A city drainage department has to film its sewers every few years and after each collapse or flood. Its crews work from a van, two to a team, at manholes in live streets. They need a wheeled camera crawler that drives up the pipe on a tether, and a motorised reel that pays the tether out and winds it in. The department buys by tender, keeps equipment for ten years and repairs it in its own workshop, so wearing parts must come out with hand tools and standard parts are preferred.

The camera must see any point of the pipe wall square on, with its own light, and look backwards on the way home. Pipes are wet, silted and sometimes surcharged. A crawler that dies must come back by its tether. The crawler goes down through a 600 mm manhole opening into a 1000 mm chamber. The reel is wheeled over kerbs by one person.

This is a middle-priced product, at 200 sets a year. The maker has machining, sheet-metal, welding and assembly shops, and buys castings, forgings, mouldings, extrusions, gears, cable and electronics from regular suppliers.

| Need | Target or limit |
|---|---|
| Pipe bore with the camera on the centreline | 300 to 600 mm |
| Usable tether | at least 180 m |
| Speed in bores from 400 mm | at least 0.4 m/s |
| Crawler | at most 750 mm long, 30 kg |
| Reel, stowed | at most 850 x 450 x 500 mm, 45 kg |
| Water depth | 5 m |
| Recovery pull on the crawler's tether connection | 2 kN |
| Push on the reel's handle at a kerb | 360 N |
| Accessory on the camera head | 0.5 kg, centred within 20 mm of its front |
| Supply | 48 V battery, 600 W steady, 45 min between changes |

The designer's answer:

**What the pipe asks of the wheels**

The tether sets the pull. I take 200 m of 6.5 mm cable at 10.4 kg. At a friction of 0.5 it drags with 10.4 x 9.81 x 0.5 = 51 N. A 25 kg crawler with a grip of 0.6 pulls 147 N. The difference is for bends, silt and gradients, so weight is useful here. I cast the body in brass: about 0.75 litres of metal weigh some 4 kg more than in aluminium and add 25 N of grip, low down.

**Two wheel sizes for one range of bores**

No single wheel serves 300 and 600 mm. Tyres of 200 x 58 mm make the crawler 308 mm wide, too wide for the smallest bore. Wheels of 115 mm keep it to 188 mm over their hub screws, but give only 0.31 m/s, and in a 600 mm bore they leave the camera about 20 mm below the centreline with the lift fully up. So six small wheels stay on, and four large ones bolt to the corner wheels from 400 mm upward.

Six hub motors would need six sealed drives. I use one 80 W gearmotor a side, a 2:1 bevel pair to the rear axle, and roller chains to the other two. Each side gives 10 N m, so the large tyres could pull 20 / 0.1 = 200 N and slip before the motors stall. If one wheel took a side's whole 18 N m peak, its chain would carry 18 / 0.0183 = 985 N, against a breaking load of 3.5 kN. The motors, the pinions' bearings and the inner ends of the drive axles share one bulkhead, which holds the gears in mesh and keeps most of the sideways load off the gearheads.

**Raising the camera straight up**

The camera axis must stand 70 mm above the axles in a 300 mm bore and 167 mm in a 600 mm one. A parallelogram arm of the same length as the lift's links would draw the camera back about 45 mm between these two heights, towards the tyres. A scissor lift raises it vertically. The body is forked at the front, so the 57 mm camera box sinks into a 60 mm gap. The axis travels from 41 to 211 mm above the axles.

A scissor is weakest when folded. The platform, about 4 kg by estimate, and the accessory weigh 44 N. With the pins 262 mm apart and 32 mm high, the screw must pull 44 x 262 / 32 = 360 N before friction. The drive gives 520 N. A Tr12 x 2 screw locks itself, so there is no brake. The slot ends are the hard stops.

**Seeing the wall square on**

A pan-and-tilt head needs room to swing sideways. A fork that rolls endlessly about the pipe's axis, with a head that tilts 90 degrees each way inside it, reaches the whole wall, save a narrow strip behind each side of the bumper, and sweeps a circle of only 91 mm. The fork's slot ends 36 mm behind the tilt axis, and the head's corner comes to 35 mm at full tilt. A slip ring carries power and video through the roll shaft.

The accessory's centre lies 50 mm from the tilt axis, so it asks 0.5 x 9.81 x 0.05 = 0.25 N m. Tilt gives 0.5 N m and roll 1 N m. A spring-loaded clutch in the tilt drive slips at about 0.8 N m, so a knock doesn't break its small teeth. A fixed camera under the rear of the lift's platform looks back.

**Power through 200 m of copper**

Two cores of 1.5 mm² have 0.0175 x 400 / 1.5 = 4.7 ohms. At 48 V they could deliver at most 48² / (4 x 4.7) = 123 W, and the crawler needs 24 V x 10.6 A = 254 W. The reel therefore steps up to 110 V, and an isolated converter in the body makes 24 V. The reel shuts the 110 V off on leakage.

**A drum that keeps pace**

The drum is 150 mm wide on a 120 mm core and fills to 296 mm: 13.5 layers of 23 turns hold the 200 m. A 100 mm drum would fill to about 350 mm and make the reel over 50 mm taller, which leaves nothing of the 500 mm allowed.

At 82 rpm the bare core winds 0.54 m/s, just above the crawler's 0.53. The motor gives the drum 20 N m, which is 135 N at the full diameter. It lies between the side plates, with its chain outside under a cover; on the drum's own axis it would widen the reel. A second chain turns a self-reversing screw of 13 mm lead at half drum speed, so the tether is laid 6.5 mm a turn. A brake holds the drum. With the battery out, the brake is latched open and a hexagon crank winds in.

Three windows in the near plate show how much tether is left. The drum's spokes turn 27 mm behind the plate, where fingers would reach them, so a pane of 2 mm clear polycarbonate closes each window. Three M4 screws hold it, and a push of 100 N bends it by about 5 mm. A pane of 3 mm would all but touch the controller's coiled lead.

**Pulls and kerbs**

The tail plug is locked by a hardened 6 mm pin: 2000 / 28 = 71 MPa in shear and, with the load 3.1 mm out, 2000 x 3.1 / 21 = 295 MPa in bending, which it bears. Four M4 screws take 500 N each.

The handle is solid 16 mm stainless bar. A push of 360 N acts 390 mm beyond its stops: 180 x 390 / 402 = 174 MPa in each arm, below the yield of about 205 MPa.

**Keeping water out**

Body and camera are filled with nitrogen. Flat joints have O-rings, and the axles and roll shaft have double-lip seals. The lift motor's can holds no gas, so its seal opens towards the water, whose pressure closes the lip. Axle bearings are pressed onto the axles on the bench and slide into body and cover, so no pressing force passes through the balls.

**Making 200 sets**

This volume pays only for simple tooling: a pattern for the body, a form for the drive cover and a mould that presses the small tyres onto their hubs.
- The body is sand-cast and milled, with its bay open upwards and a chain case open to each side.
- The crawler's housings and covers are milled from 6061-T6. Inner corners take a cutter's radius, and most covers need only two set-ups.
- Axles are turned, hardened and ground in 420 stainless. The camera's gears are hobbed in brass.
- Reel plates, panels and links are laser-cut, so their holes run square to the sheet. The panes are milled, for a laser scorches polycarbonate.
- Crossbars are sawn from slot profile and tapped in the core.
- The drive cover is vacuum-formed ABS with 3 degrees of draft.

Motors, bearings, chains, bevel gears, lead screws, slip rings, converters, castors, large tyres and the zoom camera are bought.

**Leads, assembly and service**

One lead climbs the scissor. A swivel clip on a link guides it, and a sealed plug ends it on each side. Leads in the bay have slack, so they are plugged in before the lid closes.

The motors go in on their bulkhead. Each side's three axles then slide in with their chains already looped on, and the covers close the sides. The lift stands on dowelled rails and comes off whole to free the lid. The camera follows, then the wheels. The reel is built up from its far plate, and the tether is wound on last.

**Check against the brief**

- Bore, 300 to 600 mm: met, within 1 mm. The tightest case is a 400 mm bore on the large tyres, where the lowered camera stands just under 1 mm above the centreline. Upward it can be centred to about 680 mm.
- View square on: missed as yet. The bumper's sides pass between the lens and the wall, so the bumper must be reshaped to leave the view clear.
- Usable tether, at least 180 m: met, about 198 m with three turns left on the core.
- Speed, at least 0.4 m/s: met at rated motor speed, 0.53 m/s on the large tyres' full radius and about 0.50 in a 400 mm bore, where they run on their shoulders.
- Crawler, at most 750 mm and 30 kg: length met, 663 mm over the tail spring. Mass is estimated at 25 kg, to be weighed.
- Manhole: size met. On the large tyres, with the lift down, the crawler is 308 x 206 mm end on and passes the 600 mm opening upright; the longest diagonal of the box round it, about 760 mm, turns within the 1000 mm chamber.
- Reel, at most 850 x 450 x 500 mm and 45 kg: size met at about 719 x 401 x 449 mm, handle folded and castors in their worst positions. Mass is estimated at 40 kg, to be weighed.
- Water depth: to be tested by dipping.
- Recovery pull: the lock and screws hold by the sums above; the tether and its anchor in the plug are to be tested.
- Handle: the bar holds; its stops and pivots, at about 1.8 and 1.7 kN a side, are to be tested.
- Accessory: missed as yet. The motors have twice the torque it needs, but the head has no mount for it. The face plate must get one that leaves window, lamps and seal clear and keeps the accessory off the fork's arms as the head tilts; its strength is to be worked out, and it may make the plate thicker. With the camera right down, the bumper's sides lie 71 mm from the roll axis, and an accessory as large as the face and 40 mm deep would sweep 81, so the room that it may take is to be worked out too. The folded lift's friction is to be tested.
- Supply: estimated at 12 A steady, 576 W, with higher short peaks. The 12 Ah battery gives a nominal 58 min at 600 W, to be tested cold.
- Wearing parts: screws free the wheels and covers; drawing the pressed bearings with a hand puller is to be tried. Ten years' use isn't shown: the wear of chains, seals and tether has to be tested.
- Price: not costed.

Some weak spots remain. Dragging a dead crawler home asks 147 x 0.148 = 22 N m at the full drum, above the motor's steady 20, so the last 85 m or so need rests, whose length must be worked out from the motor's heating. The crawler has no lowering eye: it goes down in a rope sling, and the bumper is no handle. The brass body must get an eye from which the crawler hangs steadily through the manhole; its place and strength are to be worked out and proved under load. The front castors have no brakes, so against a level pull the reel is lashed by its grip. The near plate's slot beside the level wind is 34 mm wide and open, and behind it the carriage's screw heads come within 5 mm of the plate, where they could crush a finger. Hands must stay out, and a clear pane must close this slot too.

I have yet to put the accessory's mount, the lowering eye, the slot's pane and the reshaped bumper into the model that follows. All four hold up its release: the eye and the pane because people could be hurt, the mount and the bumper because the brief asks for the accessory and for a view of the whole wall.

design.py (build123d, millimetres) builds the pieces and their assembly, and ends with product, the parts list, where each made piece names the folder of its shop programs. Its other words: bodies: what moves as one, the first standing still; joins: how the copies of a body hold; joints: a tree, each at 0 in the pose drawn; stops: copies that meet at the end of a range; loops: pins that close a linkage; couples: gears, screws, belts and cables; rolls: how it runs on the floor; springs: their two ends; cables: drawn only; order: each copy with the way it comes from, and how far; show: about six seconds of the product at work; along: threaded on before the wire is fixed; yearly: how many are made in a year; spec: the ratings, loads, sizes and flows of such a product; drives: what moves each axis; tools: tool points with their payload. Part 1 of 7:

FILE: design.py
"""Six-wheel pipe inspection crawler with scissor lift and roll-and-tilt camera, and its motorised tether reel."""

from functools import cache
from math import acos, asin, atan, atan2, cos, degrees, hypot, pi, radians, sin, sqrt, tan

from build123d import *


# ---------------------------------------------------------------- standards
THREAD_PITCH = {2: 0.4, 2.5: 0.45, 3: 0.5, 4: 0.7, 5: 0.8, 6: 1, 8: 1.25, 12: 1.75, 16: 1}
TAP_DRILL = {2: 1.6, 2.5: 2.05, 3: 2.5, 4: 3.3, 5: 4.2, 6: 5, 8: 6.8, 12: 10.2, 16: 15}
CLEARANCE = {2: 2.4, 2.5: 2.9, 3: 3.4, 4: 4.5, 5: 5.5, 6: 6.6, 8: 9, 12: 13.5}
CAP_HEAD = {2: 3.8, 2.5: 4.5, 3: 5.5, 4: 7, 5: 8.5, 6: 10, 8: 13}  # ISO 4762
SUNK_HEAD = 2.24  # ISO 10642, times the thread
DRILL_POINT = 140
LEAD_IN = 0.4
RUNNING, BOND = 0.05, 0.04  # play of pieces that run, and of those that are set in retaining compound
PRESS, SEAT_FIT = 0.04, 0.015  # interference of pressed pieces, and of bearings whose outer ring nothing clamps
RING_FIT = 0.01  # interference of a bearing on a ground journal, and play of a ring that slides into place
DOWEL_D, DOWEL_L, DOWEL_SEAT, DOWEL_SLIP = 3, 8, 2.97, 3.03  # ISO 2338, and its tight and its sliding hole
CLINCH_HOLE = 5.4  # self-clinching nut M4
BEARINGS = {"6801": (12, 21, 5), "6902": (15, 28, 7), "6804": (20, 32, 7), "608": (8, 22, 7), "6004": (20, 42, 12), "MR128": (8, 12, 3.5), "F688": (8, 16, 5)}
CHAIN_PITCH, CHAIN_SEAT_R, TOOTH_W, CHAIN_PLATE_R = 6.35, 1.7, 2.8, 2.9  # ISO 606 chain 04C
BIG_CORD, MID_CORD, SMALL_CORD = (2, 2.7, 1.5), (1.5, 2, 1.15), (1, 1.6, 0.8)  # O-ring cord, its groove's width and depth
MAGNET_D, MAGNET_L, HOME_SWITCH = 3, 2, (4, 3, 4.4)  # a Hall switch and its magnet mark the zero of lift, roll and tilt

# ---------------------------------------------------------------- crawler: X forward, Y left, origin on the middle axle
TYRE_R, TYRE_W, TRACK = 100, 58, 250
AXLE_PITCH = 20 * CHAIN_PITCH
AXLES = (-AXLE_PITCH, 0, AXLE_PITCH)
BODY_R, BODY_HALF, BODY_REAR, BODY_NOSE, GAP_HALF = 35, 56, -168, 52, 30
BAY_REAR, BAY_FRONT, BAY_HALF, BAY_FLOOR, BAY_R = -154, 42, 31, -27, 7.5
GEARHEAD_BAY = (-113, -26, 33)  # rear, front, half width
CASE_R, CASE_FLOOR, CASE_RELIEF, CASE_BOSS_D = 23, 37.5, 1.5, 25  # chain case; round the bearings' bosses its floor is sunk, to clear a connecting link
CASE_SEAL_R, COVER_SCREW_R = 25.6, 30.5
COVER_T, BOSS_D, BOSS_H, AXLE_SEAL_D = 4, 36, 16, 26
LID_T, LID_HALF, SPINE_HALF, SPINE_H, SPINE_REAR = 3, 45, 19, 8, -104
LID_Z = BODY_R - LID_T
LID_SEAL = (201, 71, 11)  # length, width, corner radius
BAY_MID = (BAY_REAR + BAY_FRONT) / 2
LID_RIBS = (-160, -148, -136)
LID_SOCKET, SOCKET_AXIS, SOCKET_NOSE = (33, 12), 6, 7  # its place, its nose's height and length
MOTOR_Y, GEARHEAD_D, GEARHEAD_L, MOTOR_D, MOTOR_L = 16.25, 32, 44, 28, 68
BULKHEAD_X, BULKHEAD_T, BULKHEAD_TOP, TONGUE_HALF, TONGUE_WEB = -105, 18, 15, 4.5, 1
NEEDLE_BEARING, PINION_END, PINION_KEY_W, PINION_KEY_OUT, PINION_KEY_L, PINION_KEY_AT = (14, 20, 16), 37.4, 2, 0.8, 14, 27  # HK1416; DIN 6885 A
BEVEL_M, BEVEL_TEETH, BEVEL_PINION_TEETH, BEVEL_FACE = 1.25, 32, 16, 6.5
SPROCKET_TEETH, SPROCKET_L, SPROCKET_ROW = 18, 17, 3.5
JOURNAL_D, AXLE_D, COLLAR_END, HEX_AF, HEX_START, AXLE_END = 12, 15, 55.9, 12, 74, 86
AXLE_JOURNAL_D, AXLE_SPIGOT_D, AXLE_SEAT_D = JOURNAL_D + RING_FIT, JOURNAL_D - RING_FIT, BEARINGS["6801"][1] + RING_FIT
OUTER_JOURNAL_D, SEAL_LAND_D, COVER_SEAT_D = AXLE_D + RING_FIT, AXLE_D - RING_FIT, BEARINGS["6902"][1] + RING_FIT
SEAL_LAND_START = COLLAR_END + BEARINGS["6902"][2]
KEY_W, KEY_L, KEY_OUT = 4, 14, 1.7  # DIN 6885 A
KEY_Z = CASE_FLOOR + SPROCKET_L / 2
HUB_START, HUB_W, HUB_D, BASE_TYRE_D, BASE_LUGS = 62, 26, 92, 115, 20
HUB_END = HUB_START + HUB_W
HUB_FLOOR = AXLE_END + 0.5 - HUB_START
RIM_D, BEAD_D, BEAD_HALF, RIM_FLANGE, RIM_FACE_T, RIM_WINDOW_R, RIM_WINDOW_FLOOR, PILOT_D = 110, 100, 21, 4, 12, 46, 2.5, 26
RIM_WEB = TRACK / 2 - BEAD_HALF - HUB_END
RIM_L = RIM_WEB + 2 * BEAD_HALF + 5 - RIM_FACE_T
TREAD_BLOCKS, TREAD_DEPTH = 44, 3
CONVERTER_X, CONVERTER, CONVERTER_DECK = -17, (110, 36, 9.4), (12, 5.7)  # length and height of the terminals' deck at each end
MAIN_BOARD, MAIN_BOARD_X, MAIN_BOARD_GAP, BOARD_T, PLUG_PEG, DUMP_PEG, PEG_PITCH = (112, 58), -32, 3, 1.6, 1.74, 0.35, 4.7
MAIN_PLUGS = {"tether": (-48.5, 0), "converter": (48.5, 0), "right motor": (30, 18), "left motor": (30, -18), "lift lead": (-12, 0), "dump": (-49.5, 23)}
DUMP_AT, DUMP, DUMP_HOLE = (-99, 13), (21, 16, 5), 5  # the resistor's screw, its TO-247 case, and the screw's place in it
SHELF_Z, SHELF_T, SHELF_HALF, SHELF_STEP, SHELF_FOOT = 22, 2, 30.5, -104, 9  # guard over the bevel gears
SHELF_SCREWS, SHELF_NOTCH, SHELF_CLIP_AT, SHELF_CLIP_H = [(-99, 27.5), (-99, -27.5)], (-141, 6), (-138, -14), 2.5
TAIL_Z, TAIL_FLANGE_D, TAIL_D, TAIL_BORE, TAIL_L, TAIL_KNOB, PLUG_END, TAIL_SPRING_L = 6, 56, 40, 24, 72, 54, 90, 70
LOCK_D, LOCK_PITCH, LOCK_PIN_D, LOCK_DEPTH = 12, 1.5, 6, 5  # index plunger
PLUG_KEY = (2, 6.2)  # width, and radius of its keyway's floor
BUMPER_D, BUMPER_BEND = 6, 12
BUMPER_HALF = [(88, 26.5, -32), (130, 26.5, -32), (172, 26.5, -14), (200, 53, -13), (332, 53, -8)]
BUMPER_PATH = BUMPER_HALF + [(x, -y, z) for x, y, z in reversed(BUMPER_HALF)]
TAB_AT, TAB_SIZE, TAB_SCREWS = (106, 36), (32, 32, 3), [(-8, 6), (8, 6)]

# ---------------------------------------------------------------- lift: the upper housing's origin is its rear pin
PIVOT_X, PIVOT_Z = -120, 47
LINK_L, LINK_W, INNER_T, OUTER_T, LINK_END_R, TIE_AT, TIE_D, PIN_D = 264, 18, 5, 4, 7, 47, 10, 8
LIFT_LOW, LIFT_NOW, LIFT_HIGH = 32, 138, 202  # height between the lower and the upper pins
SPAN_LOW, SPAN_NOW, SPAN_HIGH = (sqrt(LINK_L**2 - h**2) for h in (LIFT_LOW, LIFT_NOW, LIFT_HIGH))
LINK_ANGLE = degrees(asin(LIFT_NOW / LINK_L))
INNER_Y, OUTER_Y, WALL_Y, WALL_T, END_PLAY = 29, 35, 40, 4, 0.2
HOOD_HALF = WALL_Y + WALL_T
RAIL_REAR, RAIL_FRONT, RAIL_H, RAIL_FOOT, RAIL_FOOT_T = -135, 153, 22, 55, 4
RAIL_WINDOWS, RAIL_SCREW_X, RAIL_SCREW_Y = (-90, -55, -20, 15), (-105, -37, 32, 118), 50
RAIL_DOWEL_X = (-80, 85)  # the lift comes off as one unit, and goes back in line
HOOD_FRONT, HOOD_TOP, HOOD_KINK, HOOD_REAR, HOOD_REAR_TOP, HOOD_SKIRT = 290, 27, 110, -10, 9.5, -8
HOOD_ROOMS = ((112, 23), (60, 17), (-20, 7.5))  # rear end and ceiling of each room
ROOF_SCREWS = [(145 + 42 * k, s * 35) for k in range(4) for s in (1, -1)]  # close the threads for accessories
DRIVE_REAR, DRIVE_FRONT, DRIVE_HALF, DRIVE_WALL, WING = 70, 152, 16, 133, (118, 140, 11)
LIFT_MOTOR_D, LIFT_MOTOR_L, LIFT_LEAD, LIFT_SEAL_D, SEAL_PLATE_T, END_PLATE_T = 22, 58, 2, 19, 7, 4
LIFT_SCREW_D, LAND_L, LANE_CLIP_AT, LANE_CLIP_H = 12, 10, (100, 9), 7  # LAND_L: of the hardened sleeves under the lift's and the roll's seal
CROSSHEAD_T, CROSSHEAD_Z, NUT_D, NUT_SCREW_Y = 14, (-10, 12), 16, 12
LINK_CLIP_AT, LINK_CLIP_H, LINK_CLIP_TURN = 70, 5.5, 80  # along the left inner link, the lead's distance from it, and the lead's angle to it
REAR_CAMERA_SCREWS = [(40, 14), (40, -14)]

# ---------------------------------------------------------------- camera: Z forward along the roll axis, Y up, origin behind the light plate
CAMERA_DROP = 38
LIGHT_HALF, LIGHT_BOTTOM, LIGHT_T, BEZEL_T, LUG_T = 55, -35, 13, 3, 10
LIGHT_TOP = CAMERA_DROP + HOOD_TOP
ARC_X, ARC_FOOT, ARC_R, ARC_CENTRE = 41, -20, 28, (13, 21)  # middle line of the flood lamps
FLOOD_FLOOR, FLOOD_W, WIRE_WAY_W, WINDOW_T, WINDOW_LAP, FLOOD_WIRE_D, FLOOD_LEAD_D = 5.5, 9, 4.5, 2, 3.5, 2.8, 1.5
BEZEL_SCREWS = [(0, 60)] + [(s * x, y) for s in (1, -1) for x, y in ((42.5, 52.5), (51.5, 7), (20, -30))]
ROLL_BOSS_D, ROLL_BOSS_L, ROLL_SHAFT_D, ROLL_SHAFT_END, ROLL_SEAL_D, ROLL_SHOULDER, ROLL_BORE = 39, 16, 20, -29, 24, 6, 8
ROLL_JOURNAL_D = ROLL_SHAFT_D - RING_FIT  # the fork's shaft slides greased through both roll bearings
ROLL_KEY_W, ROLL_KEY_OUT, ROLL_KEY_L, ROLL_KEY_Z = 3, 1, 8, -21
ROLL_GEAR_Z, CIRCLIP = -26, (19, 1.3, 1.2)  # DIN 471 20 x 1.2: its groove's diameter and width, its thickness
BOX_W, BOX_H, BOX_L, BOX_WALL, BOX_INNER_R, BOX_COVER_T = 57, 54, 88, 3, 12, 4
BOX_SEAL = (BOX_W - BOX_WALL - 0.5, BOX_H - BOX_WALL - 0.5, BOX_INNER_R + 1.25)
BOX_SCREWS = [(sx * 25.2, sy * 23.7) for sx in (1, -1) for sy in (1, -1)]
BOX_SOCKETS = [(-15, 16), (0, 9), (15, 16)]
POSTS = [(18, 16.5), (-18, 16.5), (-18, -16.5)]
CARRIER_Z, CARRIER_T, BOARD_POST_L = -30, 3, 45
CAMERA_BOARD_Z = CARRIER_Z - CARRIER_T - BOARD_POST_L
CAMERA_PLUGS = {"lift motor": (-19, 0), "lift lead": (0, 17.5), "rear camera": (21, 2), "roll motor": (6.5, -12), "slip ring": (0, 17), "flood": (-18.5, 8.5), "home": (20, 3)}
FINE_M, ROLL_TEETH, ROLL_PINION_TEETH, ROLL_MOTOR_ANGLE = 0.5, 60, 24, -42
TILT_TEETH, IDLER_TEETH, TILT_PINION_TEETH, TILT_GEAR_Y, TILT_GEAR_W = 48, 52, 32, 28, 3
CLUTCH_D, CLUTCH_FACE, CLUTCH_SPIGOT, DISC_SPRING, CLUTCH_SQUEEZE = 14, 1.3, 6, (12.5, 6.2, 0.7, 1), 0.2  # DIN 2093 A: outside, bore, thickness, free height
TILT_SEAT_D, TRUNNION_SHOULDER = BEARINGS["MR128"][1] + RING_FIT, 0.1  # each trunnion slides in with its bearing, whose shoulder stands so far over the arm's flat
TILT_SEAL_SEAT, TILT_SEAL_LIP, CAP_POCKET = (10.5, 1.7), 8.3, (13, 6.8)  # O-ring 8 x 1.5 under each bearing; room for the clutch's screw
LIFT_HOME_X, ROLL_HOME, TILT_HOME = 12, (17.8, -18.8), 12  # across the crosshead; radius and height; behind the tilt axis
SMALL_MOTOR_D, SMALL_MOTOR_L, SMALL_MOTOR_PCD = 16, 42, 12
FORK_D, FORK_START, FORK_END, FORK_NOSE_R, SLOT_HALF, SLOT_ROOT, FLAT_Y, TILT_Z = 72, 17, 124, 14, 21.5, 58, 27.5, 94
IDLER_Z = TILT_Z - FINE_M * (TILT_TEETH + IDLER_TEETH) / 2
TILT_MOTOR_Z = IDLER_Z - FINE_M * (IDLER_TEETH + TILT_PINION_TEETH) / 2
TILT_MOTOR_Y, WIRE_Z, CAP_ROOM, CAP_ROOM_Z, CAP_ROOM_DEPTH, CAP_SCREW_SEAT = 23.5, 31, (28, 84), 66, 3.9, 1.3
CAP_SEAL = (CAP_ROOM[0] + 3.5, CAP_ROOM[1] + 3.5, CAP_ROOM[0] / 2 + 1.75)
FORK_PLUG_Z, FORK_SOCKET, FORK_PLUG = 63, (17, 7, 3.2), (15, 3, 2.4)  # the socket's mouth, its size, and the plug's with the length that stands out
CAP_SCREWS = [(0, 114.5), (19.3, 80), (-19.3, 80), (19.3, 36), (-19.3, 36)]
HEAD_R, HEAD_HALF, HEAD_FRONT, FACE_T, LENS_D, LENS_RING_D, LAMP_D = 35, 21.2, 25, 5, 26, 34, 9
LAMPS = [(sx * 24, sy * 6.5) for sx in (1, -1) for sy in (1, -1)]
LAMP_WIRE_Y = 14.5
FACE_SCREWS = [(sx * 25.5, sy * 17.3) for sx in (1, -1) for sy in (1, -1)]
LAMP_ROOM, LAMP_FLOOR, ZOOM_ROOM, ZOOM_FLOOR = (59, 33, 16), 19.5, (34, 33, 5.5), -27
FACE_SEAL = (LAMP_ROOM[0] + 3.5, LAMP_ROOM[1] + 3.5, LAMP_ROOM[2] + 1.75)
LAMP_BOARD_SCREWS, ZOOM_SCREWS, STUB_D = [(23.5, 0), (-23.5, 0)], [(11.5, 11), (-11.5, -11)], 7

# ---------------------------------------------------------------- reel: X to the rear, Y up, Z across; origin on the floor under the drum
REEL_AT, REEL_HEADING = (725, 477), 3
INSIDE, PLATE_T = 108, 6
OUTSIDE = INSIDE + PLATE_T
DRUM_AT, TRAVERSE_AT, GUIDE_AT, FOOT_ROD_AT, HANDLE_AT = (0, 253), (-255, 346), (-215, 395), (-97, 77), (130, 375)
NOSE = ((-395, 383), (-356, 425))
CASTOR_TOP, CASTOR_R, CASTOR_Z, SWIVEL_X, SWIVEL_TRAIL = 128, 50, 84, 209, 31
BAR = 30
CASTOR_BARS = [(-376, CASTOR_TOP + BAR / 2), (-326, CASTOR_TOP + BAR / 2)]
CROSS_BARS = [(-147, 405), (163, 168)]  # the tether passes under the first on its way to the full drum
ROD_D, GRIP_HALF, GRIP_OUT, GRIP_D = 16, 55, 30, 10
SHEET_T, SHEET_LEG, SHEET_HOLE = 3, 20, 12
GUARD_X, GUARD_FOOT, GUARD_TOP, GUARD_ROOF, GUARD_CLIP_Y = -317, 162, 262, 104, 214
HATCH_AT, HATCH, HATCH_SCREW_X, TERMINAL_X, TERMINAL = (-203, 121), (226, 57, 2), (-105, 101), -3, (92, 20)
BATTERY_X, BATTERY = -215, (166, 50)
BATTERY_LEAD_AT, LEAD_CLIP_AT, BATTERY_LEAD_D, BATTERY_LEAD_H, BATTERY_GLAND = (-280, 243), (-232, 222), 7, 12, (12, 1.5)  # 2 x 2.5 mm2; its height over the plate; thread and pitch
CLEAT_D, CLEAT_R, CLEAT_HALF, CLEAT_RISE, CLEAT_REACH, CLEAT_TAIL, CLEAT_BEND, CLEAT_ANGLES = 5, 93, 35, 24, 25, 13, 7.5, (60, 180, 300)
CLEAT_HALF_PATH = [(0, CLEAT_HALF, -CLEAT_TAIL), (0, CLEAT_HALF, CLEAT_RISE), (CLEAT_REACH, CLEAT_HALF, CLEAT_RISE)]
CLEAT_PATH = CLEAT_HALF_PATH + [(x, -y, z) for x, y, z in reversed(CLEAT_HALF_PATH)]
PANE_T, WINDOW_ANGLES, PANE_SCREWS = 2, (0, 120, 240), [(128, 0), (60, 32), (60, -32)]  # panes and screw heads stay clear of the controller's coiled lead
GRIP_PATH = [(0, GRIP_HALF, 0), (-GRIP_OUT, GRIP_HALF, 0), (-GRIP_OUT, -GRIP_HALF, 0), (0, -GRIP_HALF, 0)]
BRACKET_W, BRACKET_H, BRACKET_FOOT, BRACKET_SCREWS, SWIVEL_SCREWS = 62, 40, 30, (16, 27), (22, 22)
FLANGE_D, FLANGE_T, DRUM_HALF, CORE_D, CORE_WALL, COIL_D, TETHER_D = 320, 6, 75, 120, 3, 296, 6.5  # 13.5 layers of 23 turns: 200 m
DRUM_SHAFT_D, DRUM_SHAFT_END, DRUM_BEARING_Z, DRUM_HUB_D, DRUM_KEY_W, DRUM_KEY_L, DRUM_KEY_OUT, DRUM_KEYS = 20, -147, 96, 36, 6, 32, 2.5, (-78, -127)
ANCHOR_X, CLAMP_Y, COUPLING_Y, ANCHOR_SCREW_R, CLAMP, CLAMP_SQUEEZE = 32, 19, -16, 12, (34, 22, 11), 1  # the tether's inner end lies inside the core, out of a finger's reach
CORE_NOTCH, CORE_NOTCH_DEPTH, SIGHT_SLOT = (48, 77), 7.5, (64.5, 100)  # the angles between which the tether enters the core
DRUM_HOUSING, TRAVERSE_HOUSING = (76, 5, 44), (54, 4, 32)  # flange, its thickness, spigot
BIG_TEETH, SMALL_TEETH, MOTOR_ROW, TRAVERSE_ROW = 48, 24, -119, -134
REEL_MOTOR_DISTANCE, REEL_MOTOR_ANGLE, TRAVERSE_LEAD = 235.8, 195, 13  # one tether width to a turn of the drum
SLIPPER, SLIPPER_SCREWS, SLIPPER_TRAVEL, SLIPPER_PLACES, SLIPPER_POST_L = (58, 30, 10), [(12, 0), (24, 0)], 25, (70, 190), 15  # chain tensioners, and their places along the upper runs
CARRIAGE_Z, CARRIAGE_HALF, CARRIAGE_T, FOLLOWER_L, FOLLOWER_D, BUSH_D, BUSH_L = 34, 24, 5, 60, 32, 20, 40
CARRIAGE_SCREWS = [(-288, 335), (-288, 357)]
EYE_Y, EYE_D, EYE_L, EYELETS = 370.5, 12, 10, (-297, -222)
METER_D, FRONT_ROLLER_AT, TOP_ROLLER_AT, TOP_ROLLER_D, ROLLER_AXLE_D = 63.7, (-414, 282), (-386, 365.5), 24, 8
METER_AT, METER_AXLE_D = (-338, EYE_Y - (TETHER_D + METER_D) / 2), 10
UPRIGHT_X, UPRIGHT_Z, UPRIGHT_FOOT, UPRIGHT_L, ROLLER_BLOCK = -386, 12, 304, 40, (18, 14)
PINCH_AT, PINCH_D, PINCH_W, PINCH_PIN, PINCH_GAP, PINCH_OPEN = (-310, 386), 16, 16, (6, 40), 6, 10.2  # the gap with no tether in it, and the arm's swing
PINCH_SPRING, PINCH_SPRING_X, PINCH_SPRING_Z, PINCH_POCKETS = (8, 1), -285, 15, (8, 3)  # outside and wire; depth in the block and in the arm
HANDLE_D, HANDLE_Z, HANDLE_BEND, HANDLE_DIP, HANDLE_KINK, HANDLE_RISE, HANDLE_REACH, HANDLE_TAIL = 16, 97.8, 45, 16, 88, 5.5, 347, 16
HANDLE_BAR_AT, HANDLE_BAR_D, STOP_AT, STOP_D = 120, 8, 42, 20
HANDLE_PIN_D, HANDLE_COLLAR = 10, (20, 2)
COVER_AT, COVER_SIZE, COVER_R, COVER_DEPTH, COVER_WALL, COVER_SIDE, COVER_DRAFT = (-130, 293), (410, 258), 40, 65, 2.1, 2.5, 3
COVER_POSTS = [(-313, 211), (-100, 179), (50, 190), (-315, 395), (-170, 404), (45, 392)]
RING_POSTS, RING_POST_L = [(48, 293), (48, 213)], 35
REEL_BOARD_AT, REEL_BOARD, REEL_BOARD_GAP = (-45, 372), (130, 64), 10
REEL_PLUGS = {"supply": (48, -24), "contactor": (31, -25), "stop": (14, -25), "motor": (-14, -24), "step-up": (-42, -24), "tether": (-59, 4), "encoder": (46, 26), "drum encoder": (31, 26), "wind switch": (17, 26), "controller": (-40, 26)}
STEP_UP_AT, CONTACTOR_AT, CONTROL_LEAD_AT, CABLE_CLIP_AT, CABLE_CLIP_H = (-195, 275), (46, 340), (4, 141), (-125, 158), 5
STOP_BUTTON_AT, MAIN_SWITCH_AT, TOGGLE_AT = (-165, 312), (-110, 294), (276, 46)


# ---------------------------------------------------------------- sketches, holes and places
X, Y, Z = Vector(1, 0, 0), Vector(0, 1, 0), Vector(0, 0, 1)
SIDES = (1, -1)
UP = (Align.CENTER, Align.CENTER, Align.MIN)
DOWN = (Align.CENTER, Align.CENTER, Align.MAX)
CUT = Mode.SUBTRACT


def polar(r, angle, about=(0, 0)):
    return (about[0] + r * cos(radians(angle)), about[1] + r * sin(radians(angle)))


def ring_of(r, count, first=0, about=(0, 0)):
    return [polar(r, first + 360 * k / count, about) for k in range(count)]


def facing(point, way, x=None):
    """A place whose Z points along way, as a screw's head does."""
    return Location(Plane(origin=point, x_dir=x, z_dir=way))


def on_top(points, z):
    return [Pos(x, y, z) for x, y in points]


def beneath(points, z):
    return [facing((x, y, z), -Z, X) for x, y in points]


def outline(*corners, plane=Plane.XY):
    """A polygon; a corner's third number is its radius."""
    with BuildSketch(plane) as sketch:
        with BuildLine():
            Polyline(*[c[:2] for c in corners], close=True)
        make_face()
        for x, y, r in (c for c in corners if len(c) == 3):
            fillet(sketch.vertices().sort_by_distance((x, y, 0))[0], r)
    return sketch.sketch


def half(*corners):
    """The half section (radius, height) of a round piece."""
    return outline(*corners, plane=Plane.XZ)


def rounded(w, h, r):
    with BuildSketch() as sketch:
        if 2 * r < min(w, h):
            RectangleRounded(w, h, r)
        else:
            SlotOverall(max(w, h), min(w, h), rotation=90 * (h > w))
    return sketch.sketch


def point_height(d):
    return d / 2 / tan(radians(DRILL_POINT / 2))


@cache
def drilled(d, depth):
    with BuildPart() as hole:
        revolve(half((0, 2), (d / 2, 2), (d / 2, -depth), (0, -depth - point_height(d))), Axis.Z)
    return hole.part


@cache
def tapped(d, depth):
    """A blind thread with the tap drill's hole below it."""
    core, deeper = TAP_DRILL[d], depth + 2 * THREAD_PITCH[d]
    with BuildPart() as hole:
        revolve(half((0, 0), (d / 2, 0), (d / 2, -depth), (core / 2, -depth), (core / 2, -deeper), (0, -deeper - point_height(core))), Axis.Z)
    return hole.part


@cache
def reamed(d, depth):
    """A blind seat with the drill's hole below it."""
    core, deeper = round(d - 0.2, 1), depth + 1
    with BuildPart() as hole:
        revolve(half((0, 0), (d / 2, 0), (d / 2, -depth), (core / 2, -depth), (core / 2, -deeper), (0, -deeper - point_height(core))), Axis.Z)
    return hole.part


@cache
def bored(d, depth, lead_in=0):
    mouth = [(d / 2 + lead_in, 0), (d / 2, -lead_in)] if lead_in else [(d / 2, 0)]
    with BuildPart() as hole:
        revolve(half((0, 0), *mouth, (d / 2, -depth), (0, -depth)), Axis.Z)
    return hole.part


@cache
def sunk(d, depth, bore=None):
    """The seat of a countersunk screw."""
    r, head = (bore or CLEARANCE[d]) / 2, SUNK_HEAD * d / 2
    with BuildPart() as hole:
        revolve(half((0, 2), (head + 2, 2), (r, r - head), (r, -depth), (0, -depth)), Axis.Z)
    return hole.part


@cache
def counterbored(d, depth, head_d, head_depth):
    """The seat of a cap screw; the origin is the face that the head bears on."""
    r = CLEARANCE[d] / 2
    with BuildPart() as hole:
        revolve(half((0, head_depth), (head_d / 2, head_depth), (head_d / 2, 0), (r, 0), (r, -depth), (0, -depth)), Axis.Z)
    return hole.part


@cache
def cord_groove(path, cord):
    (w, h, r), (_, width, depth) = path, cord
    with BuildPart() as groove:
        extrude(rounded(w + width, h + width, r + width / 2), -depth)
        extrude(rounded(w - width, h - width, r - width / 2), -depth, mode=CUT)
    return groove.part


def cut(cutter, places):
    with Locations(*places):
        add(cutter, mode=CUT)


def involute(module, teeth, backlash, foot=0):
    """Radius and half angle (degrees) of a 20 degree tooth, from root to tip; foot: what the hob leaves at each side of the root."""
    pitch, pressure = module * teeth / 2, radians(20)
    base, root, tip = pitch * cos(pressure), pitch - 1.25 * module, pitch + module
    roll = lambda r: tan(acos(min(base / r, 1))) - acos(min(base / r, 1))
    start = max(base, root)
    radii = [root] * (base > root) + [start, (start + tip) / 2, tip]
    return [(r, degrees(pi / 2 / teeth - backlash / 2 / pitch + roll(pitch) - roll(r) + foot / r * (r < base))) for r in radii]


BACKLASH = 0.05


def all_round(edges, count):
    """One tooth's edges, repeated into a closed outline."""
    with BuildSketch() as sketch:
        add(Face(Wire([edge.rotate(Axis.Z, 360 * k / count) for k in range(count) for edge in edges])))
    return sketch.sketch


def all_round_solid(sector, count, first):
    """A round solid from the skin of one sector, which starts at the angle first."""
    ends = [Vector(*polar(1, first + a + 90)) for a in (0, 360 / count)]
    skin = [face for face in sector.faces() if all(any(abs(Vector(v).dot(n)) > 0.001 for v in face.vertices()) for n in ends)]
    return Solid(Shell([face.rotate(Axis.Z, 360 * k / count) for k in range(count) for face in skin]))


@cache
def spur_outline(teeth):
    flank, step = involute(FINE_M, teeth, BACKLASH, 0.15 * FINE_M), 360 / teeth
    (root, root_angle), (tip, _) = flank[0], flank[-1]
    rise, fall = ([polar(r, s * a) for r, a in flank] for s in (-1, 1))
    with BuildLine() as tooth:
        for side in (rise, fall):
            ThreePointArc(*side[-3:])
            if len(side) > 3:
                Line(*side[:2])
        ThreePointArc(rise[-1], (tip, 0), fall[-1])
        ThreePointArc(fall[0], polar(root, step / 2), polar(root, step - root_angle))
    return all_round(tooth.edges(), teeth)


def pitch_radius(teeth):
    return CHAIN_PITCH / 2 / sin(pi / teeth)


def tip_radius(teeth):
    return round(pitch_radius(teeth) + 1.7, 1)


@cache
def sprocket_outline(teeth):
    """Roller seats joined by flanks that are arcs about the next seat; a tooth lies on X."""
    r, tip, step, flank = pitch_radius(teeth), tip_radius(teeth), 360 / teeth, CHAIN_PITCH - CHAIN_SEAT_R
    land = degrees(acos((r**2 + tip**2 - flank**2) / (2 * r * tip))) - step / 2
    before, after = polar(r, -step / 2), polar(r, step / 2)
    foot, heel = polar(CHAIN_SEAT_R, 90, before), polar(CHAIN_SEAT_R, -90, after)
    with BuildLine() as tooth:
        RadiusArc(foot, polar(tip, -land), -flank)
        ThreePointArc(polar(tip, -land), (tip, 0), polar(tip, land))
        RadiusArc(polar(tip, land), heel, -flank)
        ThreePointArc(heel, polar(r - CHAIN_SEAT_R, step / 2), polar(CHAIN_SEAT_R, step + 90, after))
    return all_round(tooth.edges(), teeth)


def hull(r1, r2, distance):
    """Two circles on X and their tangents."""
    a = degrees(acos((r1 - r2) / distance))
    with BuildSketch() as sketch:
        with BuildLine():
            ThreePointArc(polar(r1, a), (-r1, 0), polar(r1, -a))
            ThreePointArc(polar(r2, a, (distance, 0)), (distance + r2, 0), polar(r2, -a, (distance, 0)))
            for s in SIDES:
                Line(polar(r1, s * a), polar(r2, s * a, (distance, 0)))
        make_face()
    return sketch.sketch


def keyway(w, reach):
    return outline((0, -w / 2), (reach, -w / 2), (reach, w / 2), (0, w / 2))


def bent_rod(points, d, radius, wall=0):
    with BuildPart() as rod:
        with BuildLine() as line:
            FilletPolyline(*points, radius=radius)
        with BuildSketch(Plane(origin=points[0], z_dir=Vector(points[1]) - Vector(points[0]))):
            Circle(d / 2)
            if wall:
                Circle(d / 2 - wall, mode=CUT)
        sweep(path=line.wire())
    return rod.part


def tie_rod(d, length, thread, depth):
    """A spacer along Z, tapped at both ends."""
    r, end = d / 2, length / 2
    with BuildPart() as rod:
        revolve(half((0, -end), (r - LEAD_IN, -end), (r, LEAD_IN - end), (r, end - LEAD_IN), (r - LEAD_IN, end), (0, end)), Axis.Z)
        cut(tapped(thread, depth), [facing((0, 0, s * end), s * Z) for s in SIDES])
    return rod.part


# ---------------------------------------------------------------- standard parts
def socket(size, top, depth):
    with BuildSketch(Plane.XY.offset(top - depth)) as sketch:
        RegularPolygon(size / 2, 6, major_radius=False)
    return sketch.sketch


def shank(d, length):
    return [(0, -length), (0.38 * d, -length), (d / 2, 0.12 * d - length)]


@cache
def make_cap_screw(d, length):
    r = CAP_HEAD[d] / 2
    with BuildPart() as screw:
        revolve(half(*shank(d, length), (d / 2, 0), (r, 0), (r, 0.9 * d), (r - 0.1 * d, d), (0, d)), Axis.Z)
        extrude(socket(0.8 * d, d, 0.55 * d), d, mode=CUT)
    return screw.part


@cache
def make_button_screw(d, length):
    r, top = min(0.95 * d, 5.25), 0.55 * d
    with BuildPart() as screw:
        revolve(half(*shank(d, length), (d / 2, 0), (r, 0), (r, 0.15 * top), (0.8 * r, 0.65 * top), (0.42 * r, top), (0, top)), Axis.Z)
        extrude(socket(0.6 * d, top, 0.33 * d), d, mode=CUT)
    return screw.part


@cache
def make_sunk_screw(d, length):
    r = SUNK_HEAD * d / 2
    with BuildPart() as screw:
        revolve(half(*shank(d, length), (d / 2, d / 2 - r), (r, 0), (0, 0)), Axis.Z)
        extrude(socket(0.63 * d, 0, 0.4 * d), d, mode=CUT)
    return screw.part


@cache
def make_set_screw(d, length):
    with BuildPart() as screw:
        revolve(half(*shank(d, length), (d / 2, 0), (0, 0)), Axis.Z)
        extrude(socket(d / 2, 0, d / 2), d, mode=CUT)
    return screw.part


@cache
def make_nut(d, flats, height):
    with BuildPart() as nut:
        extrude(socket(flats, 0, 0), height)
        Cylinder(d / 2, height, align=UP, mode=CUT)
    return nut.part


@cache
def make_clinch_nut():
    with BuildPart() as nut:
        revolve(half((2, -0.9), (CLINCH_HOLE / 2, -0.9), (CLINCH_HOLE / 2, 0), (3.95, 0), (3.95, 2), (2, 2)), Axis.Z)
    return nut.part


@cache
def make_ring(bore, outside, width):
    """Washers, plain bushes and lenses' seats."""
    with BuildPart() as ring:
        Cylinder(outside / 2, width, align=UP)
        Cylinder(bore / 2, width, align=UP, mode=CUT)
    return ring.part


WIRE_BUSH_L, WIRE_BUSH_WALL = 12, 0.5


def make_wire_bush(hole):
    """Keeps wires off a hole's edges and thread"""
    return make_ring(hole - 2 * WIRE_BUSH_WALL, hole + PRESS, WIRE_BUSH_L)


@cache
def make_disc(d, thickness):
    with BuildPart() as disc:
        Cylinder(d / 2, thickness, align=UP)
    return disc.part


@cache
def make_pin(d, length):
    """Dowels, and spring pins as they sit in their holes but without the slot"""
    with BuildPart() as pin:
        Cylinder(d / 2, length, align=UP)
        chamfer(pin.edges().filter_by(GeomType.CIRCLE), d / 10)
    return pin.part


def race(name):
    bore, outside, _ = BEARINGS[name]
    return bore + 0.32 * (outside - bore)


@cache
def make_inner_ring(name):
    bore, _, width = BEARINGS[name]
    with BuildPart() as ring:
        add(make_ring(bore, race(name), width))
        chamfer(ring.edges().filter_by(GeomType.CIRCLE).sort_by(SortBy.RADIUS)[:2], 0.3)
    return ring.part


@cache
def make_outer_ring(name):
    """With balls and shields, which stand back from the faces."""
    _, outside, width = BEARINGS[name]
    r, inner = outside / 2, race(name) / 2 + 0.03
    shield = r - 0.45 * (r - inner)
    with BuildPart() as ring:
        revolve(half((inner, 0.3), (shield, 0.3), (shield, 0), (r - 0.3, 0), (r, 0.3), (r, width - 0.3), (r - 0.3, width), (shield, width), (shield, width - 0.3), (inner, width - 0.3)), Axis.Z)
    return ring.part


@cache
def make_lip_seal(shaft, outside, width):
    """DIN 3760 AS, with two lips that lie 0.15 into the shaft."""
    r, lip = outside / 2, shaft / 2 - 0.15
    with BuildPart() as seal:
        revolve(half((r - 0.4, 0), (r, 0.4), (r, width), (lip, width), (lip + 0.9, width - 1.2), (lip + 0.9, 2.4), (lip, 1.4), (lip + 0.8, 0.6), (lip + 1.6, 0.6), (lip + 1.6, width - 1.3), (r - 1, width - 1.3), (r - 1, 0)), Axis.Z)
    return seal.part


def cord_round(shape, cord):
    """An O-ring as it lies in its groove round a shape; Z 0 is the sealed face."""
    d, _, depth = cord
    line = shape.wire().moved(Pos(0, 0, -depth / 2))
    with BuildPart() as ring:
        with BuildSketch(Plane(origin=line @ 0, z_dir=line % 0)):
            Circle(d / 2)
        sweep(path=line)
    return ring.part


@cache
def make_cord(path, cord):
    return cord_round(rounded(*path), cord)


@cache
def make_o_ring(bore, cord):
    with BuildPart() as ring:
        Torus((bore + cord) / 2, cord / 2)
    return ring.part


@cache
def make_key(w, length):
    """DIN 6885 A, lying along Z with its back on X 0."""
    with BuildPart() as key:
        with BuildSketch(Plane.YZ):
            SlotOverall(length, w, rotation=90)
        extrude(amount=w)
    return key.part


STUD_L = 6


@cache
def make_standoff(d, length):
    """Hexagon spacer with a stud below and a thread on top."""
    with BuildPart() as post:
        extrude(socket(CAP_HEAD[d], 0, 0), length)
        Cylinder(d / 2, STUD_L, align=DOWN)
        cut(bored(d, 2.5 * d), [Pos(0, 0, length)])
    return post.part


@cache
def make_gland(stud):
    """Cable gland M8 for leads to 5 mm; its O-ring lies in the face of the hexagon."""
    with BuildPart() as gland:
        extrude(socket(11, 0, 0), 3)
        revolve(half((0, -stud), (4, -stud), (4, 3), (5.2, 3), (5.2, 10, 2), (0, 10)), Axis.Z)
        Cylinder(2.6, 30, mode=CUT)
    return gland.part


@cache
def make_box_socket():
    """Sealed socket M8 with flying leads; a plug's coupling nut goes on its nose."""
    with BuildPart() as body:
        extrude(socket(11, 0, 0), 3)
        revolve(half((0, -BOX_COVER_T), (4, -BOX_COVER_T), (4, 3 + SOCKET_NOSE), (0, 3 + SOCKET_NOSE)), Axis.Z)
    return body.part


def make_lid_socket():
    """The same with its nose along -X, low enough for the lift to come down over it."""
    with BuildPart() as body:
        revolve(half((0, -LID_T - SPINE_H), (4, -LID_T - SPINE_H), (4, 0), (7, 0), (7, SOCKET_AXIS + 5, 1), (0, SOCKET_AXIS + 5)), Axis.Z)
        with Locations(facing((0, 0, SOCKET_AXIS), -X)):
            Cylinder(4, 7 + SOCKET_NOSE, align=UP)
    return body.part


LEAD_PLUG_L = 24


@cache
def make_moulded_plug():
    """Its mouth is on Z 0, its lead leaves along Z."""
    with BuildPart() as plug:
        revolve(half((4, 0), (5, 0), (5, 16), (3.5, LEAD_PLUG_L), (0, LEAD_PLUG_L), (0, SOCKET_NOSE - 1), (4, SOCKET_NOSE - 1)), Axis.Z)
    return plug.part


@cache
def make_magnet():
    return make_pin(MAGNET_D, MAGNET_L)


def magnet_seat():
    return bored(MAGNET_D + 0.1, MAGNET_L)


@cache
def make_home_switch():
    with BuildPart() as switch:
        Box(*HOME_SWITCH, align=UP)
    return switch.part


@cache
def make_chain(teeth_1, teeth_2, distance):
    """Roller chain round a wheel at the origin and one on X; its side plates are drawn as bands"""
    r1, r2 = pitch_radius(teeth_1), pitch_radius(teeth_2)
    tangent = degrees(acos((r1 - r2) / distance))
    seats = lambda teeth: [360 * (k + 0.5) / teeth for k in range(teeth // 2)]
    first = [polar(r1, a) for a in seats(teeth_1) if a > tangent - 180 / teeth_1]
    second = [polar(r2, a, (distance, 0)) for a in seats(teeth_2) if a < tangent + 180 / teeth_2]
    start, end = Vector(first[0]), Vector(second[-1])
    links = round((end - start).length / CHAIN_PITCH)
    upper = first + second + [tuple(start + (end - start) * (k / links))[:2] for k in range(1, links)]
    with BuildPart() as chain:
        for s in SIDES:
            plane = Plane.XY.offset(s * 2.75 - 1.15)
            extrude(plane * hull(r1 + CHAIN_PLATE_R, r2 + CHAIN_PLATE_R, distance), 2.3, dir=Z)
            extrude(plane * hull(r1 - CHAIN_PLATE_R, r2 - CHAIN_PLATE_R, distance), 2.3, dir=Z, mode=CUT)
        with Locations(*[(x, s * y) for x, y in upper for s in SIDES]):
            Cylinder(CHAIN_SEAT_R - 0.1, 4)
    return chain.part


# ---------------------------------------------------------------- chassis
CASE_SEAL = (2 * (AXLE_PITCH + CASE_SEAL_R), 2 * CASE_SEAL_R, CASE_SEAL_R)
COVER_SCREWS = [(x, s * COVER_SCREW_R) for x in (-AXLE_PITCH, -63, 0, 63, AXLE_PITCH) for s in SIDES] + [(s * (AXLE_PITCH + COVER_SCREW_R), 0) for s in SIDES]
COVER_DOWELS, DOWEL_OUT = [(s * 95, s * COVER_SCREW_R) for s in SIDES], 3  # keep each axle's two bearing seats in line
LID_SCREWS = on_top([(x, s * 40.5) for x in (-160, -115, -75, -25, 15, 46) for s in SIDES], BODY_R)
RAIL_SCREWS = [(x, s * RAIL_SCREW_Y) for s in SIDES for x in RAIL_SCREW_X]
RAIL_DOWELS = [(x, s * RAIL_SCREW_Y) for s in SIDES for x in RAIL_DOWEL_X]
BULKHEAD_SCREWS = [(BULKHEAD_X + BULKHEAD_T - 4, s * 7) for s in SIDES]
MOTOR_SCREWS = [polar(13, a) for a in (60, 120, 240, 300)]
CONVERTER_SCREWS = [(sx * 50, sy * 13) for sx in SIDES for sy in SIDES]
CONVERTER_TERMINALS = [(sx * 50, sy * 4) for sx in SIDES for sy in SIDES]
MAIN_BOARD_SCREWS = [(sx * 51, sy * 13) for sx in SIDES for sy in SIDES]
TAIL_SCREWS = ring_of(24, 4, 45)
TAIL = facing((BODY_REAR, 0, TAIL_Z), -X, Z)
VALVES = [facing((BODY_NOSE, s * 10, 18), X) for s in SIDES]
GREASE_PLUGS = [facing((AXLE_PITCH, s * 44, 0), (1, 0, 1)) * Pos(0, 0, BODY_R - 0.6) for s in SIDES]
TABS = [Pos(TAB_AT[0], s * TAB_AT[1], -BODY_R - TAB_SIZE[2]) * Rot(0, 0, 90 - 90 * s) for s in SIDES]
FLANKS = [facing((0, 0, 0), s * Y, X) for s in SIDES]  # Z points out of the left and the right side

def make_body():
    """Brass, for the weight that the wheels need to pull the tether."""
    with BuildPart() as body:
        with BuildSketch(Plane.XZ):
            add(outline((BODY_REAR, -BODY_R, 8), (AXLE_PITCH, -BODY_R), (AXLE_PITCH, BODY_R), (BODY_REAR, BODY_R)))
            with Locations((AXLE_PITCH, 0)):
                Circle(BODY_R)
        extrude(amount=BODY_HALF, both=True)
        # fork that the camera sinks into, and the lid's rebate
        extrude(outline((BODY_NOSE, -GAP_HALF, BAY_R), (200, -GAP_HALF), (200, GAP_HALF), (BODY_NOSE, GAP_HALF, BAY_R)), BODY_R, both=True, mode=CUT)
        rebate, nose = LID_HALF + 0.1, BODY_NOSE + 0.1
        extrude(outline((-200, -rebate), (nose, -rebate, 5.5), (nose, rebate, 5.5), (-200, rebate), plane=Plane.XY.offset(LID_Z)), LID_T, dir=Z, mode=CUT)
        # motor bay
        rear, front, wide = GEARHEAD_BAY
        with BuildSketch(Plane.XY.offset(BAY_FLOOR)):
            with Locations((BAY_MID, 0)):
                RectangleRounded(BAY_FRONT - BAY_REAR, 2 * BAY_HALF, BAY_R)
            with Locations(((rear + front) / 2, 0)):
                RectangleRounded(front - rear, 2 * wide, BAY_R)
        extrude(amount=2 * BODY_R, mode=CUT)
        cut(cord_groove(LID_SEAL, BIG_CORD), [Pos(BAY_MID, 0, LID_Z)])
        cut(tapped(3, 6), [p * Pos(0, 0, -LID_T) for p in LID_SCREWS])
        cut(tapped(4, 7.5), on_top(RAIL_SCREWS, BODY_R))
        cut(reamed(DOWEL_SEAT, DOWEL_L - DOWEL_OUT + 0.5), on_top(RAIL_DOWELS, BODY_R))
        cut(tapped(3, 5.2), [Pos(CONVERTER_X + x, y, BAY_FLOOR) for x, y in CONVERTER_SCREWS])
        # a chain case in each side, with three seats that the axles' bearings slide into
        seat_w = BEARINGS["6801"][2]
        for flank in FLANKS:
            extrude(flank * Pos(0, 0, CASE_FLOOR - CASE_RELIEF) * rounded(2 * (AXLE_PITCH + CASE_R), 2 * CASE_R, CASE_R), BODY_HALF, mode=CUT)
            with Locations(*[flank * Pos(x, 0, CASE_FLOOR) for x in AXLES]):
                Cylinder(CASE_BOSS_D / 2, CASE_RELIEF, align=DOWN)
            cut(cord_groove(CASE_SEAL, BIG_CORD), [flank * Pos(0, 0, BODY_HALF)])
            cut(bored(AXLE_SEAT_D, seat_w, LEAD_IN), [flank * Pos(x, 0, CASE_FLOOR) for x in AXLES])
            cut(bored(18, 8), [flank * Pos(x, 0, CASE_FLOOR) for x in AXLES[:2]])
            cut(bored(18, seat_w + 0.8), [flank * Pos(AXLES[2], 0, CASE_FLOOR)])
            cut(bored(CLEARANCE[3], 6), [flank * p for p in on_top(BULKHEAD_SCREWS, CASE_FLOOR)])
            cut(tapped(3, 7), [flank * p for p in on_top(COVER_SCREWS, BODY_HALF)])
            cut(reamed(DOWEL_SEAT, DOWEL_L - DOWEL_OUT + 0.5), [flank * p for p in on_top(COVER_DOWELS, BODY_HALF)])
        cut(sunk(5, 14, 5), GREASE_PLUGS)
        cut(bored(8, 12), VALVES)
        cut(bored(16, 16), [TAIL])
        cut(tapped(4, 8), [TAIL * p for p in on_top(TAIL_SCREWS, 0)])
        cut(tapped(4, 8.2), [tab * p for tab in TABS for p in beneath(TAB_SCREWS, TAB_SIZE[2])])
    return body.part


def make_lid():
    with BuildPart() as lid:
        extrude(outline((BODY_REAR, -LID_HALF), (BODY_NOSE, -LID_HALF, 5.5), (BODY_NOSE, LID_HALF, 5.5), (BODY_REAR, LID_HALF)), LID_T, dir=Z)
        with BuildSketch(Plane.XY.offset(LID_T)):
            with Locations(((SPINE_REAR + BODY_NOSE) / 2, 0)):
                RectangleRounded(BODY_NOSE - SPINE_REAR, 2 * SPINE_HALF, 2)
        extrude(amount=SPINE_H)
        with BuildSketch(Plane.XY.offset(LID_T)):
            with Locations(*[(x, 0) for x in LID_RIBS]):
                SlotOverall(56, 5, rotation=90)
        extrude(amount=4)
        cut(sunk(3, LID_T), [Pos(0, 0, -LID_Z) * p for p in LID_SCREWS])
        cut(bored(8, LID_T + SPINE_H), on_top([LID_SOCKET], LID_T + SPINE_H))
        cut(tapped(3, 7), beneath([(MAIN_BOARD_X + x, y) for x, y in MAIN_BOARD_SCREWS] + [DUMP_AT], 0))
    return lid.part


@cache
def make_side_cover():
    seat_w = BEARINGS["6902"][2]
    with BuildPart() as cover:
        extrude(rounded(2 * (AXLE_PITCH + BODY_R), 2 * BODY_R, BODY_R), COVER_T)
        with Locations(*[(x, 0) for x in AXLES]):
            Cylinder(BOSS_D / 2, BOSS_H, align=UP)
        centres = [(x, 0) for x in AXLES]
        cut(bored(COVER_SEAT_D, seat_w, LEAD_IN), beneath(centres, 0))
        cut(bored(AXLE_SEAL_D, 7, LEAD_IN), on_top(centres, BOSS_H))  # lip seal 15 x 26 x 7
        cut(bored(23, BOSS_H), on_top(centres, BOSS_H))
        cut(sunk(3, COVER_T), on_top(COVER_SCREWS, COVER_T))
        cut(bored(DOWEL_SLIP, COVER_T), on_top(COVER_DOWELS, COVER_T))
    return cover.part


BULKHEAD_HALF = GEARHEAD_BAY[2] - 0.05
MOTOR_REACH = BULKHEAD_X + BULKHEAD_T + AXLE_PITCH  # from the gearhead's face to the rear axle
TONGUE_AXLE, NEEDLE_AT = BULKHEAD_T - MOTOR_REACH, MOTOR_REACH - BULKHEAD_T


def make_bulkhead():
    """Carries both drive motors, a needle bearing behind each pinion, and in its tongue the inner ends of both drive axles, so that the tooth forces close within it; X across, Y up"""
    _, seat_d, _ = BEARINGS["6801"]
    with BuildPart() as carrier:
        extrude(outline((-BULKHEAD_HALF, 0), (BULKHEAD_HALF, 0), (BULKHEAD_HALF, BULKHEAD_T), (-BULKHEAD_HALF, BULKHEAD_T), plane=Plane.XZ), BULKHEAD_TOP, both=True)
        with BuildSketch(Plane.YZ):
            add(outline((-BULKHEAD_TOP, 0), (-BULKHEAD_TOP, TONGUE_AXLE), (BULKHEAD_TOP, TONGUE_AXLE), (BULKHEAD_TOP, 0)))
            with Locations((0, TONGUE_AXLE)):
                Circle(BULKHEAD_TOP)
        extrude(amount=TONGUE_HALF, both=True)
        for s in SIDES:
            flank = facing((s * TONGUE_HALF, 0, TONGUE_AXLE), s * X)
            cut(bored(seat_d - SEAT_FIT, TONGUE_HALF - TONGUE_WEB / 2, LEAD_IN), [flank])
            cut(bored(18, TONGUE_HALF), [flank])
            cut(bored(NEEDLE_BEARING[1] - PRESS, BULKHEAD_T, LEAD_IN), [Pos(s * MOTOR_Y, 0, BULKHEAD_T)])
            cut(bored(CLEARANCE[3], BULKHEAD_T), on_top([(s * MOTOR_Y + x, y) for x, y in MOTOR_SCREWS], BULKHEAD_T))
            cut(tapped(3, 6.3), [facing((s * BULKHEAD_HALF, y, x - BULKHEAD_X), s * X) for x, y in BULKHEAD_SCREWS])
        cut(tapped(3, 5), [facing((y, BULKHEAD_TOP, x - BULKHEAD_X), Y) for x, y in SHELF_SCREWS])
    return carrier.part


def make_gear_guard():
    """A shelf over the bevel gears, on which the slack of the lid's leads lies; its clip grips the tether's lead"""
    rear, top, riser, toe, foot = BAY_REAR + 0.5, SHELF_Z + SHELF_T, SHELF_STEP + SHELF_T, SHELF_STEP + SHELF_FOOT, BULKHEAD_TOP + SHELF_T
    notch_end, notch_w = SHELF_NOTCH
    with BuildPart() as guard:
        extrude(outline((rear, SHELF_Z), (SHELF_STEP, SHELF_Z), (SHELF_STEP, BULKHEAD_TOP), (toe, BULKHEAD_TOP), (toe, foot), (riser, foot), (riser, top, 1.5), (rear, top), plane=Plane.XZ), SHELF_HALF, both=True)
        extrude(outline((rear, -SHELF_HALF, BAY_R), (toe, -SHELF_HALF), (toe, SHELF_HALF), (rear, SHELF_HALF, BAY_R)), top, dir=Z, mode=Mode.INTERSECT)
        extrude(Pos(rear, 0) * rounded(2 * (notch_end - rear), notch_w, notch_w / 2), top, mode=CUT)
        with Locations((*SHELF_CLIP_AT, top)):
            Box(7, 5, SHELF_CLIP_H + 2.5, align=UP)
        with Locations((*SHELF_CLIP_AT, top + SHELF_CLIP_H)):
            Cylinder(1.5, 5, rotation=(90, 0, 0), mode=CUT)
            Box(2.2, 5, 2.5, align=UP, mode=CUT)
        cut(bored(CLEARANCE[3], SHELF_T), on_top(SHELF_SCREWS, foot))
    return guard.part


@cache
def make_needle_bearing():
    """Cup and needles in one"""
    bore, outside, width = NEEDLE_BEARING
    return make_ring(bore + 0.04, outside, width)


@cache
def make_drive_motor():
    """Gearhead, motor and encoder behind the mounting face"""
    pilot = (NEEDLE_BEARING[1] - PRESS - RUNNING) / 2
    with BuildPart() as motor:
        revolve(half((4.03, 1.8), (pilot, 1.8), (pilot, 0), (GEARHEAD_D / 2, 0), (GEARHEAD_D / 2, -GEARHEAD_L), (MOTOR_D / 2, -GEARHEAD_L), (MOTOR_D / 2, -GEARHEAD_L - MOTOR_L), (0, -GEARHEAD_L - MOTOR_L), (0, -15.1), (6, -15.1), (6, -11.9), (4.03, -11.9)), Axis.Z)
        cut(bored(3, 8), on_top(MOTOR_SCREWS, 0))
    return motor.part


def pinion_key_place(z):
    return Pos(4 + PINION_KEY_OUT - PINION_KEY_W, 0, z)


@cache
def make_drive_shaft():
    collar = MOTOR_REACH - PINION_END
    with BuildPart() as shaft:
        revolve(half((0, -15), (5.5, -15), (5.5, -12), (4, -12), (4, 1.9), (5.5, 1.9), (5.5, collar), (4, collar), (4, 23.5), (3.5, 24), (0, 24)), Axis.Z)
        cut(make_key(PINION_KEY_W, PINION_KEY_L), [pinion_key_place(MOTOR_REACH - PINION_KEY_AT)])
    return shaft.part


def bevel_blank(teeth, mate):
    """One straight bevel tooth with its apex at the origin, and the two ends of the root cone."""
    cone, r = atan(teeth / mate), BEVEL_M * teeth / 2
    shrink, back = 1 - BEVEL_FACE * sin(cone) / r, r / cos(cone)
    flank = involute(BEVEL_M, teeth / cos(cone), 0.2)
    flank = [(flank[0][0] - 0.5, flank[0][1])] + flank[-3:]
    side = [polar(radius, a) for radius, a in flank]
    corner = lambda u, v: Vector(r + (u - back) * cos(cone), v, r / tan(cone) - (u - back) * sin(cone))
    heel = [corner(u, v) for u, v in side + [(u, -v) for u, v in reversed(side)]]
    tooth = Solid.make_loft([Wire.make_polygon([p * k for p in heel]) for k in (1, shrink)], ruled=True)
    root = corner(back - 1.3 * BEVEL_M, 0)
    return tooth, (root.X * (shrink - 0.01), root.Z * (shrink - 0.01)), (root.X * 1.01, root.Z * 1.01)


@cache
def make_bevel_gear():
    tooth, toe, heel = bevel_blank(BEVEL_TEETH, BEVEL_PINION_TEETH)
    with BuildPart() as gear:
        revolve(half((JOURNAL_D / 2 + 0.01, -4), (10, -4), (10, 9.5), (toe[0] - 1, 9.5), toe, heel, (heel[0] - 1.2, 14), (JOURNAL_D / 2 + 0.01, 14)), Axis.Z)
        with PolarLocations(0, BEVEL_TEETH):
            add(tooth)
        Cylinder(2, 22, rotation=(90, 0, 0), mode=CUT)
    return gear.part
